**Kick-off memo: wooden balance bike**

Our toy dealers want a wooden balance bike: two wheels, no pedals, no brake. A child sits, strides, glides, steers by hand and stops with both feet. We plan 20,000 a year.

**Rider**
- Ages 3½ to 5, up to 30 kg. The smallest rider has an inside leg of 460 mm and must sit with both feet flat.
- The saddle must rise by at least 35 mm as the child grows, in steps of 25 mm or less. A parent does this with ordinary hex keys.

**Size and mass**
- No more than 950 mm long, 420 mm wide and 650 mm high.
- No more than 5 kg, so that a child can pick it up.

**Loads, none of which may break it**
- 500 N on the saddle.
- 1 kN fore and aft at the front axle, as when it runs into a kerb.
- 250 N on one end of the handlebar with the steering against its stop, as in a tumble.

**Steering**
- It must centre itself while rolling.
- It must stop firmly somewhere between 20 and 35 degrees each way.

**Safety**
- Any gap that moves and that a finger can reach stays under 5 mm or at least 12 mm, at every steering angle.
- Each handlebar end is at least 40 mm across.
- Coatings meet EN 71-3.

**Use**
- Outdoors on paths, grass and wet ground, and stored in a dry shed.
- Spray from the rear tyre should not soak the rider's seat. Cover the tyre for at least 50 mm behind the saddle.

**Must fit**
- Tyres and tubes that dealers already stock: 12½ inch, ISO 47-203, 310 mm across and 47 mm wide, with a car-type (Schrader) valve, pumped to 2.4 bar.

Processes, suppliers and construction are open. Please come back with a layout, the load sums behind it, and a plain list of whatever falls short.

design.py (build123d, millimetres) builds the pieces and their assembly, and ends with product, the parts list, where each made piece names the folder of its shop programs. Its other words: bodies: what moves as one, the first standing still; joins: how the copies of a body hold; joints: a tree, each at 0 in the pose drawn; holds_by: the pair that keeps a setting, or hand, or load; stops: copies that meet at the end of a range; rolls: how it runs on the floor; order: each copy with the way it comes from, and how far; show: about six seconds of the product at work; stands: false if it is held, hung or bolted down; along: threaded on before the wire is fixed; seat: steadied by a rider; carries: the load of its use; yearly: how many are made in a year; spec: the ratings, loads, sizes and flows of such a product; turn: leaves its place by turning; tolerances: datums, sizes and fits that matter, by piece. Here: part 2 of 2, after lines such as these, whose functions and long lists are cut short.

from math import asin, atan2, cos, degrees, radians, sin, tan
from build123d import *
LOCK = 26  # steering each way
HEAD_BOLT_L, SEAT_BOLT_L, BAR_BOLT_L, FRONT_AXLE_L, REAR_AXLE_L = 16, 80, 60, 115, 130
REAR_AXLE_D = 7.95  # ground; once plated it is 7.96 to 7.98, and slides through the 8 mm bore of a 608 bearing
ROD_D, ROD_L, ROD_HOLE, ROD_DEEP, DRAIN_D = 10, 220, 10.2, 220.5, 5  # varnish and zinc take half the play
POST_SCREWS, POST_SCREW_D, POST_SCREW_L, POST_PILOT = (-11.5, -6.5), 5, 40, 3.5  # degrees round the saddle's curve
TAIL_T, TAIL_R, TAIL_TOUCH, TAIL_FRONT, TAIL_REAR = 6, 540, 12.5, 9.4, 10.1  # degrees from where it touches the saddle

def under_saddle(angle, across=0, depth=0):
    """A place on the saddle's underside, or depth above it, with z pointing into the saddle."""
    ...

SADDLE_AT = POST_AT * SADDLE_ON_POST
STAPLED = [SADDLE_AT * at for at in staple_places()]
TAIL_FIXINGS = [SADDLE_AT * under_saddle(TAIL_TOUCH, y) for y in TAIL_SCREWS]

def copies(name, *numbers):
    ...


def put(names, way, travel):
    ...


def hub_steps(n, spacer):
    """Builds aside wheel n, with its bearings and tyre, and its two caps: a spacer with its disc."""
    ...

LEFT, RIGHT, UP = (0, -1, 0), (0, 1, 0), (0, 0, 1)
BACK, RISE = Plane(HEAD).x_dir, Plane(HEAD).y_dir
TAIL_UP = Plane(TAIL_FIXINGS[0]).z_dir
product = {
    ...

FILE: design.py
    "order": [
        {"group": "head", "steps": [{"put": ["Head tube-1"]}, put(["Head tab-1"], BACK, 20),  # welded, reamed and plated before the bushes go in
                                    put(["Head bush-1"], -RISE, 20), put(["Head bush-2"], RISE, 20), put(["Head guard-1"], BACK, 70)]},
        {"group": "seat", "steps": [
            {"put": ["Saddle board-1"]}, put(copies("Tee nut", 1, 2), TAIL_UP, 15), put(["Seat post-1"], (0, 0, -1), 40),
            *[put([f"Saddle screw-{n}"], Plane(SADDLE_AT * under_saddle(a)).z_dir, 45) for n, a in enumerate(POST_SCREWS, 1)],
            put(["Saddle foam-1"], UP, 50), put(["Saddle cover-1"], UP, 60),  # its hem is then folded under
            *[put([f"Staple-{n}"], -Plane(at).z_dir, 8) for n, at in enumerate(STAPLED, 1)],
            {**put(["Tail-1"], (1, 0, -0.3), 60), "turn": {"at": (TAIL_FIXINGS[0] * Pos(0, 0, -TAIL_R)).position, "axis": RIGHT, "angle": 8}},
            put(copies("Tail screw", 1, 2), -TAIL_UP, 20)]},
        *hub_steps(1, "Front spacer"), *hub_steps(2, "Rear spacer"),
        {"group": "fork", "steps": [{"put": ["Fork-1"]}, put(["Head socket-1"], BACK, 25), put(copies("Cross dowel", 1, 2), BACK, 25),
                                    put(["@cap 2"], -RISE, 50), put(["@wheel 1"], -RISE, 200), put(["@cap 1"], -RISE, 200),
                                    put(["Front axle-1"], RIGHT, FRONT_AXLE_L + 10), put(["Axle nut-1"], LEFT, 20)]},
        {"group": "bar", "steps": [{"put": ["Handlebar-1"]}, put(["Grip-1"], LEFT, 100), put(["Grip-2"], RIGHT, 100)]},
        {"group": "left side", "steps": [{"put": ["Side plate left-1"]}, put(["Seat wedge-1"], RIGHT, 40)]},
        {"put": ["Side plate right-1"]}, put(["Seat wedge-2"], LEFT, 40), put(copies("Head nut", 1, 2) + copies("Seat nut", 1, 2), RIGHT, 25),
        # The rear axle stands in its right nut, and takes cap, wheel and cap before the left plate closes the frame
        put(["Axle nut-3"], RIGHT, 20), put(["Rear axle-1"], LEFT, 20), *[put([group], LEFT, REAR_AXLE_L) for group in ("@cap 4", "@wheel 2", "@cap 3")],
        put(["@head"], LEFT, 80), put(["@seat"], LEFT, 150), put(["@left side"], LEFT, 100),
        put(["Axle nut-2"], LEFT, 20), put(copies("Head bolt", 1, 2) + copies("Seat bolt", 1, 2), LEFT, 90),
        put(["@fork"], -BACK, 200), put(["Steering rod-1"], RISE, ROD_L + 10), put(["@bar"], RISE, 40), put(copies("Bar bolt", 1, 2), RISE, 70),
    ],
    "show": [{"move": {"roll": 500}, "seconds": 2}, {"move": {"steer": LOCK}, "seconds": 1}, {"move": {"steer": -LOCK}, "seconds": 1.5},
             {"move": {"steer": 0}, "seconds": 0.5}, {"move": {"roll": 0}, "seconds": 1.5}],
    "stands": False,  # two wheels in line: the rider holds it up
    "seat": "Saddle cover-1",
    "carries": [{"on": ["Saddle cover-1"], "newtons": 500}],
    "tolerances": {"Rear axle": {"features": [{"at": [REAR_AXLE_D / 2, 0, REAR_AXLE_L / 2], "size": [0, 0.008], "ra": 0.8}]}},  # before plating
    "spec": {"size": [840, 367, 574], "grams": 4480, "use": "toy, bicycle, outdoor"},
}
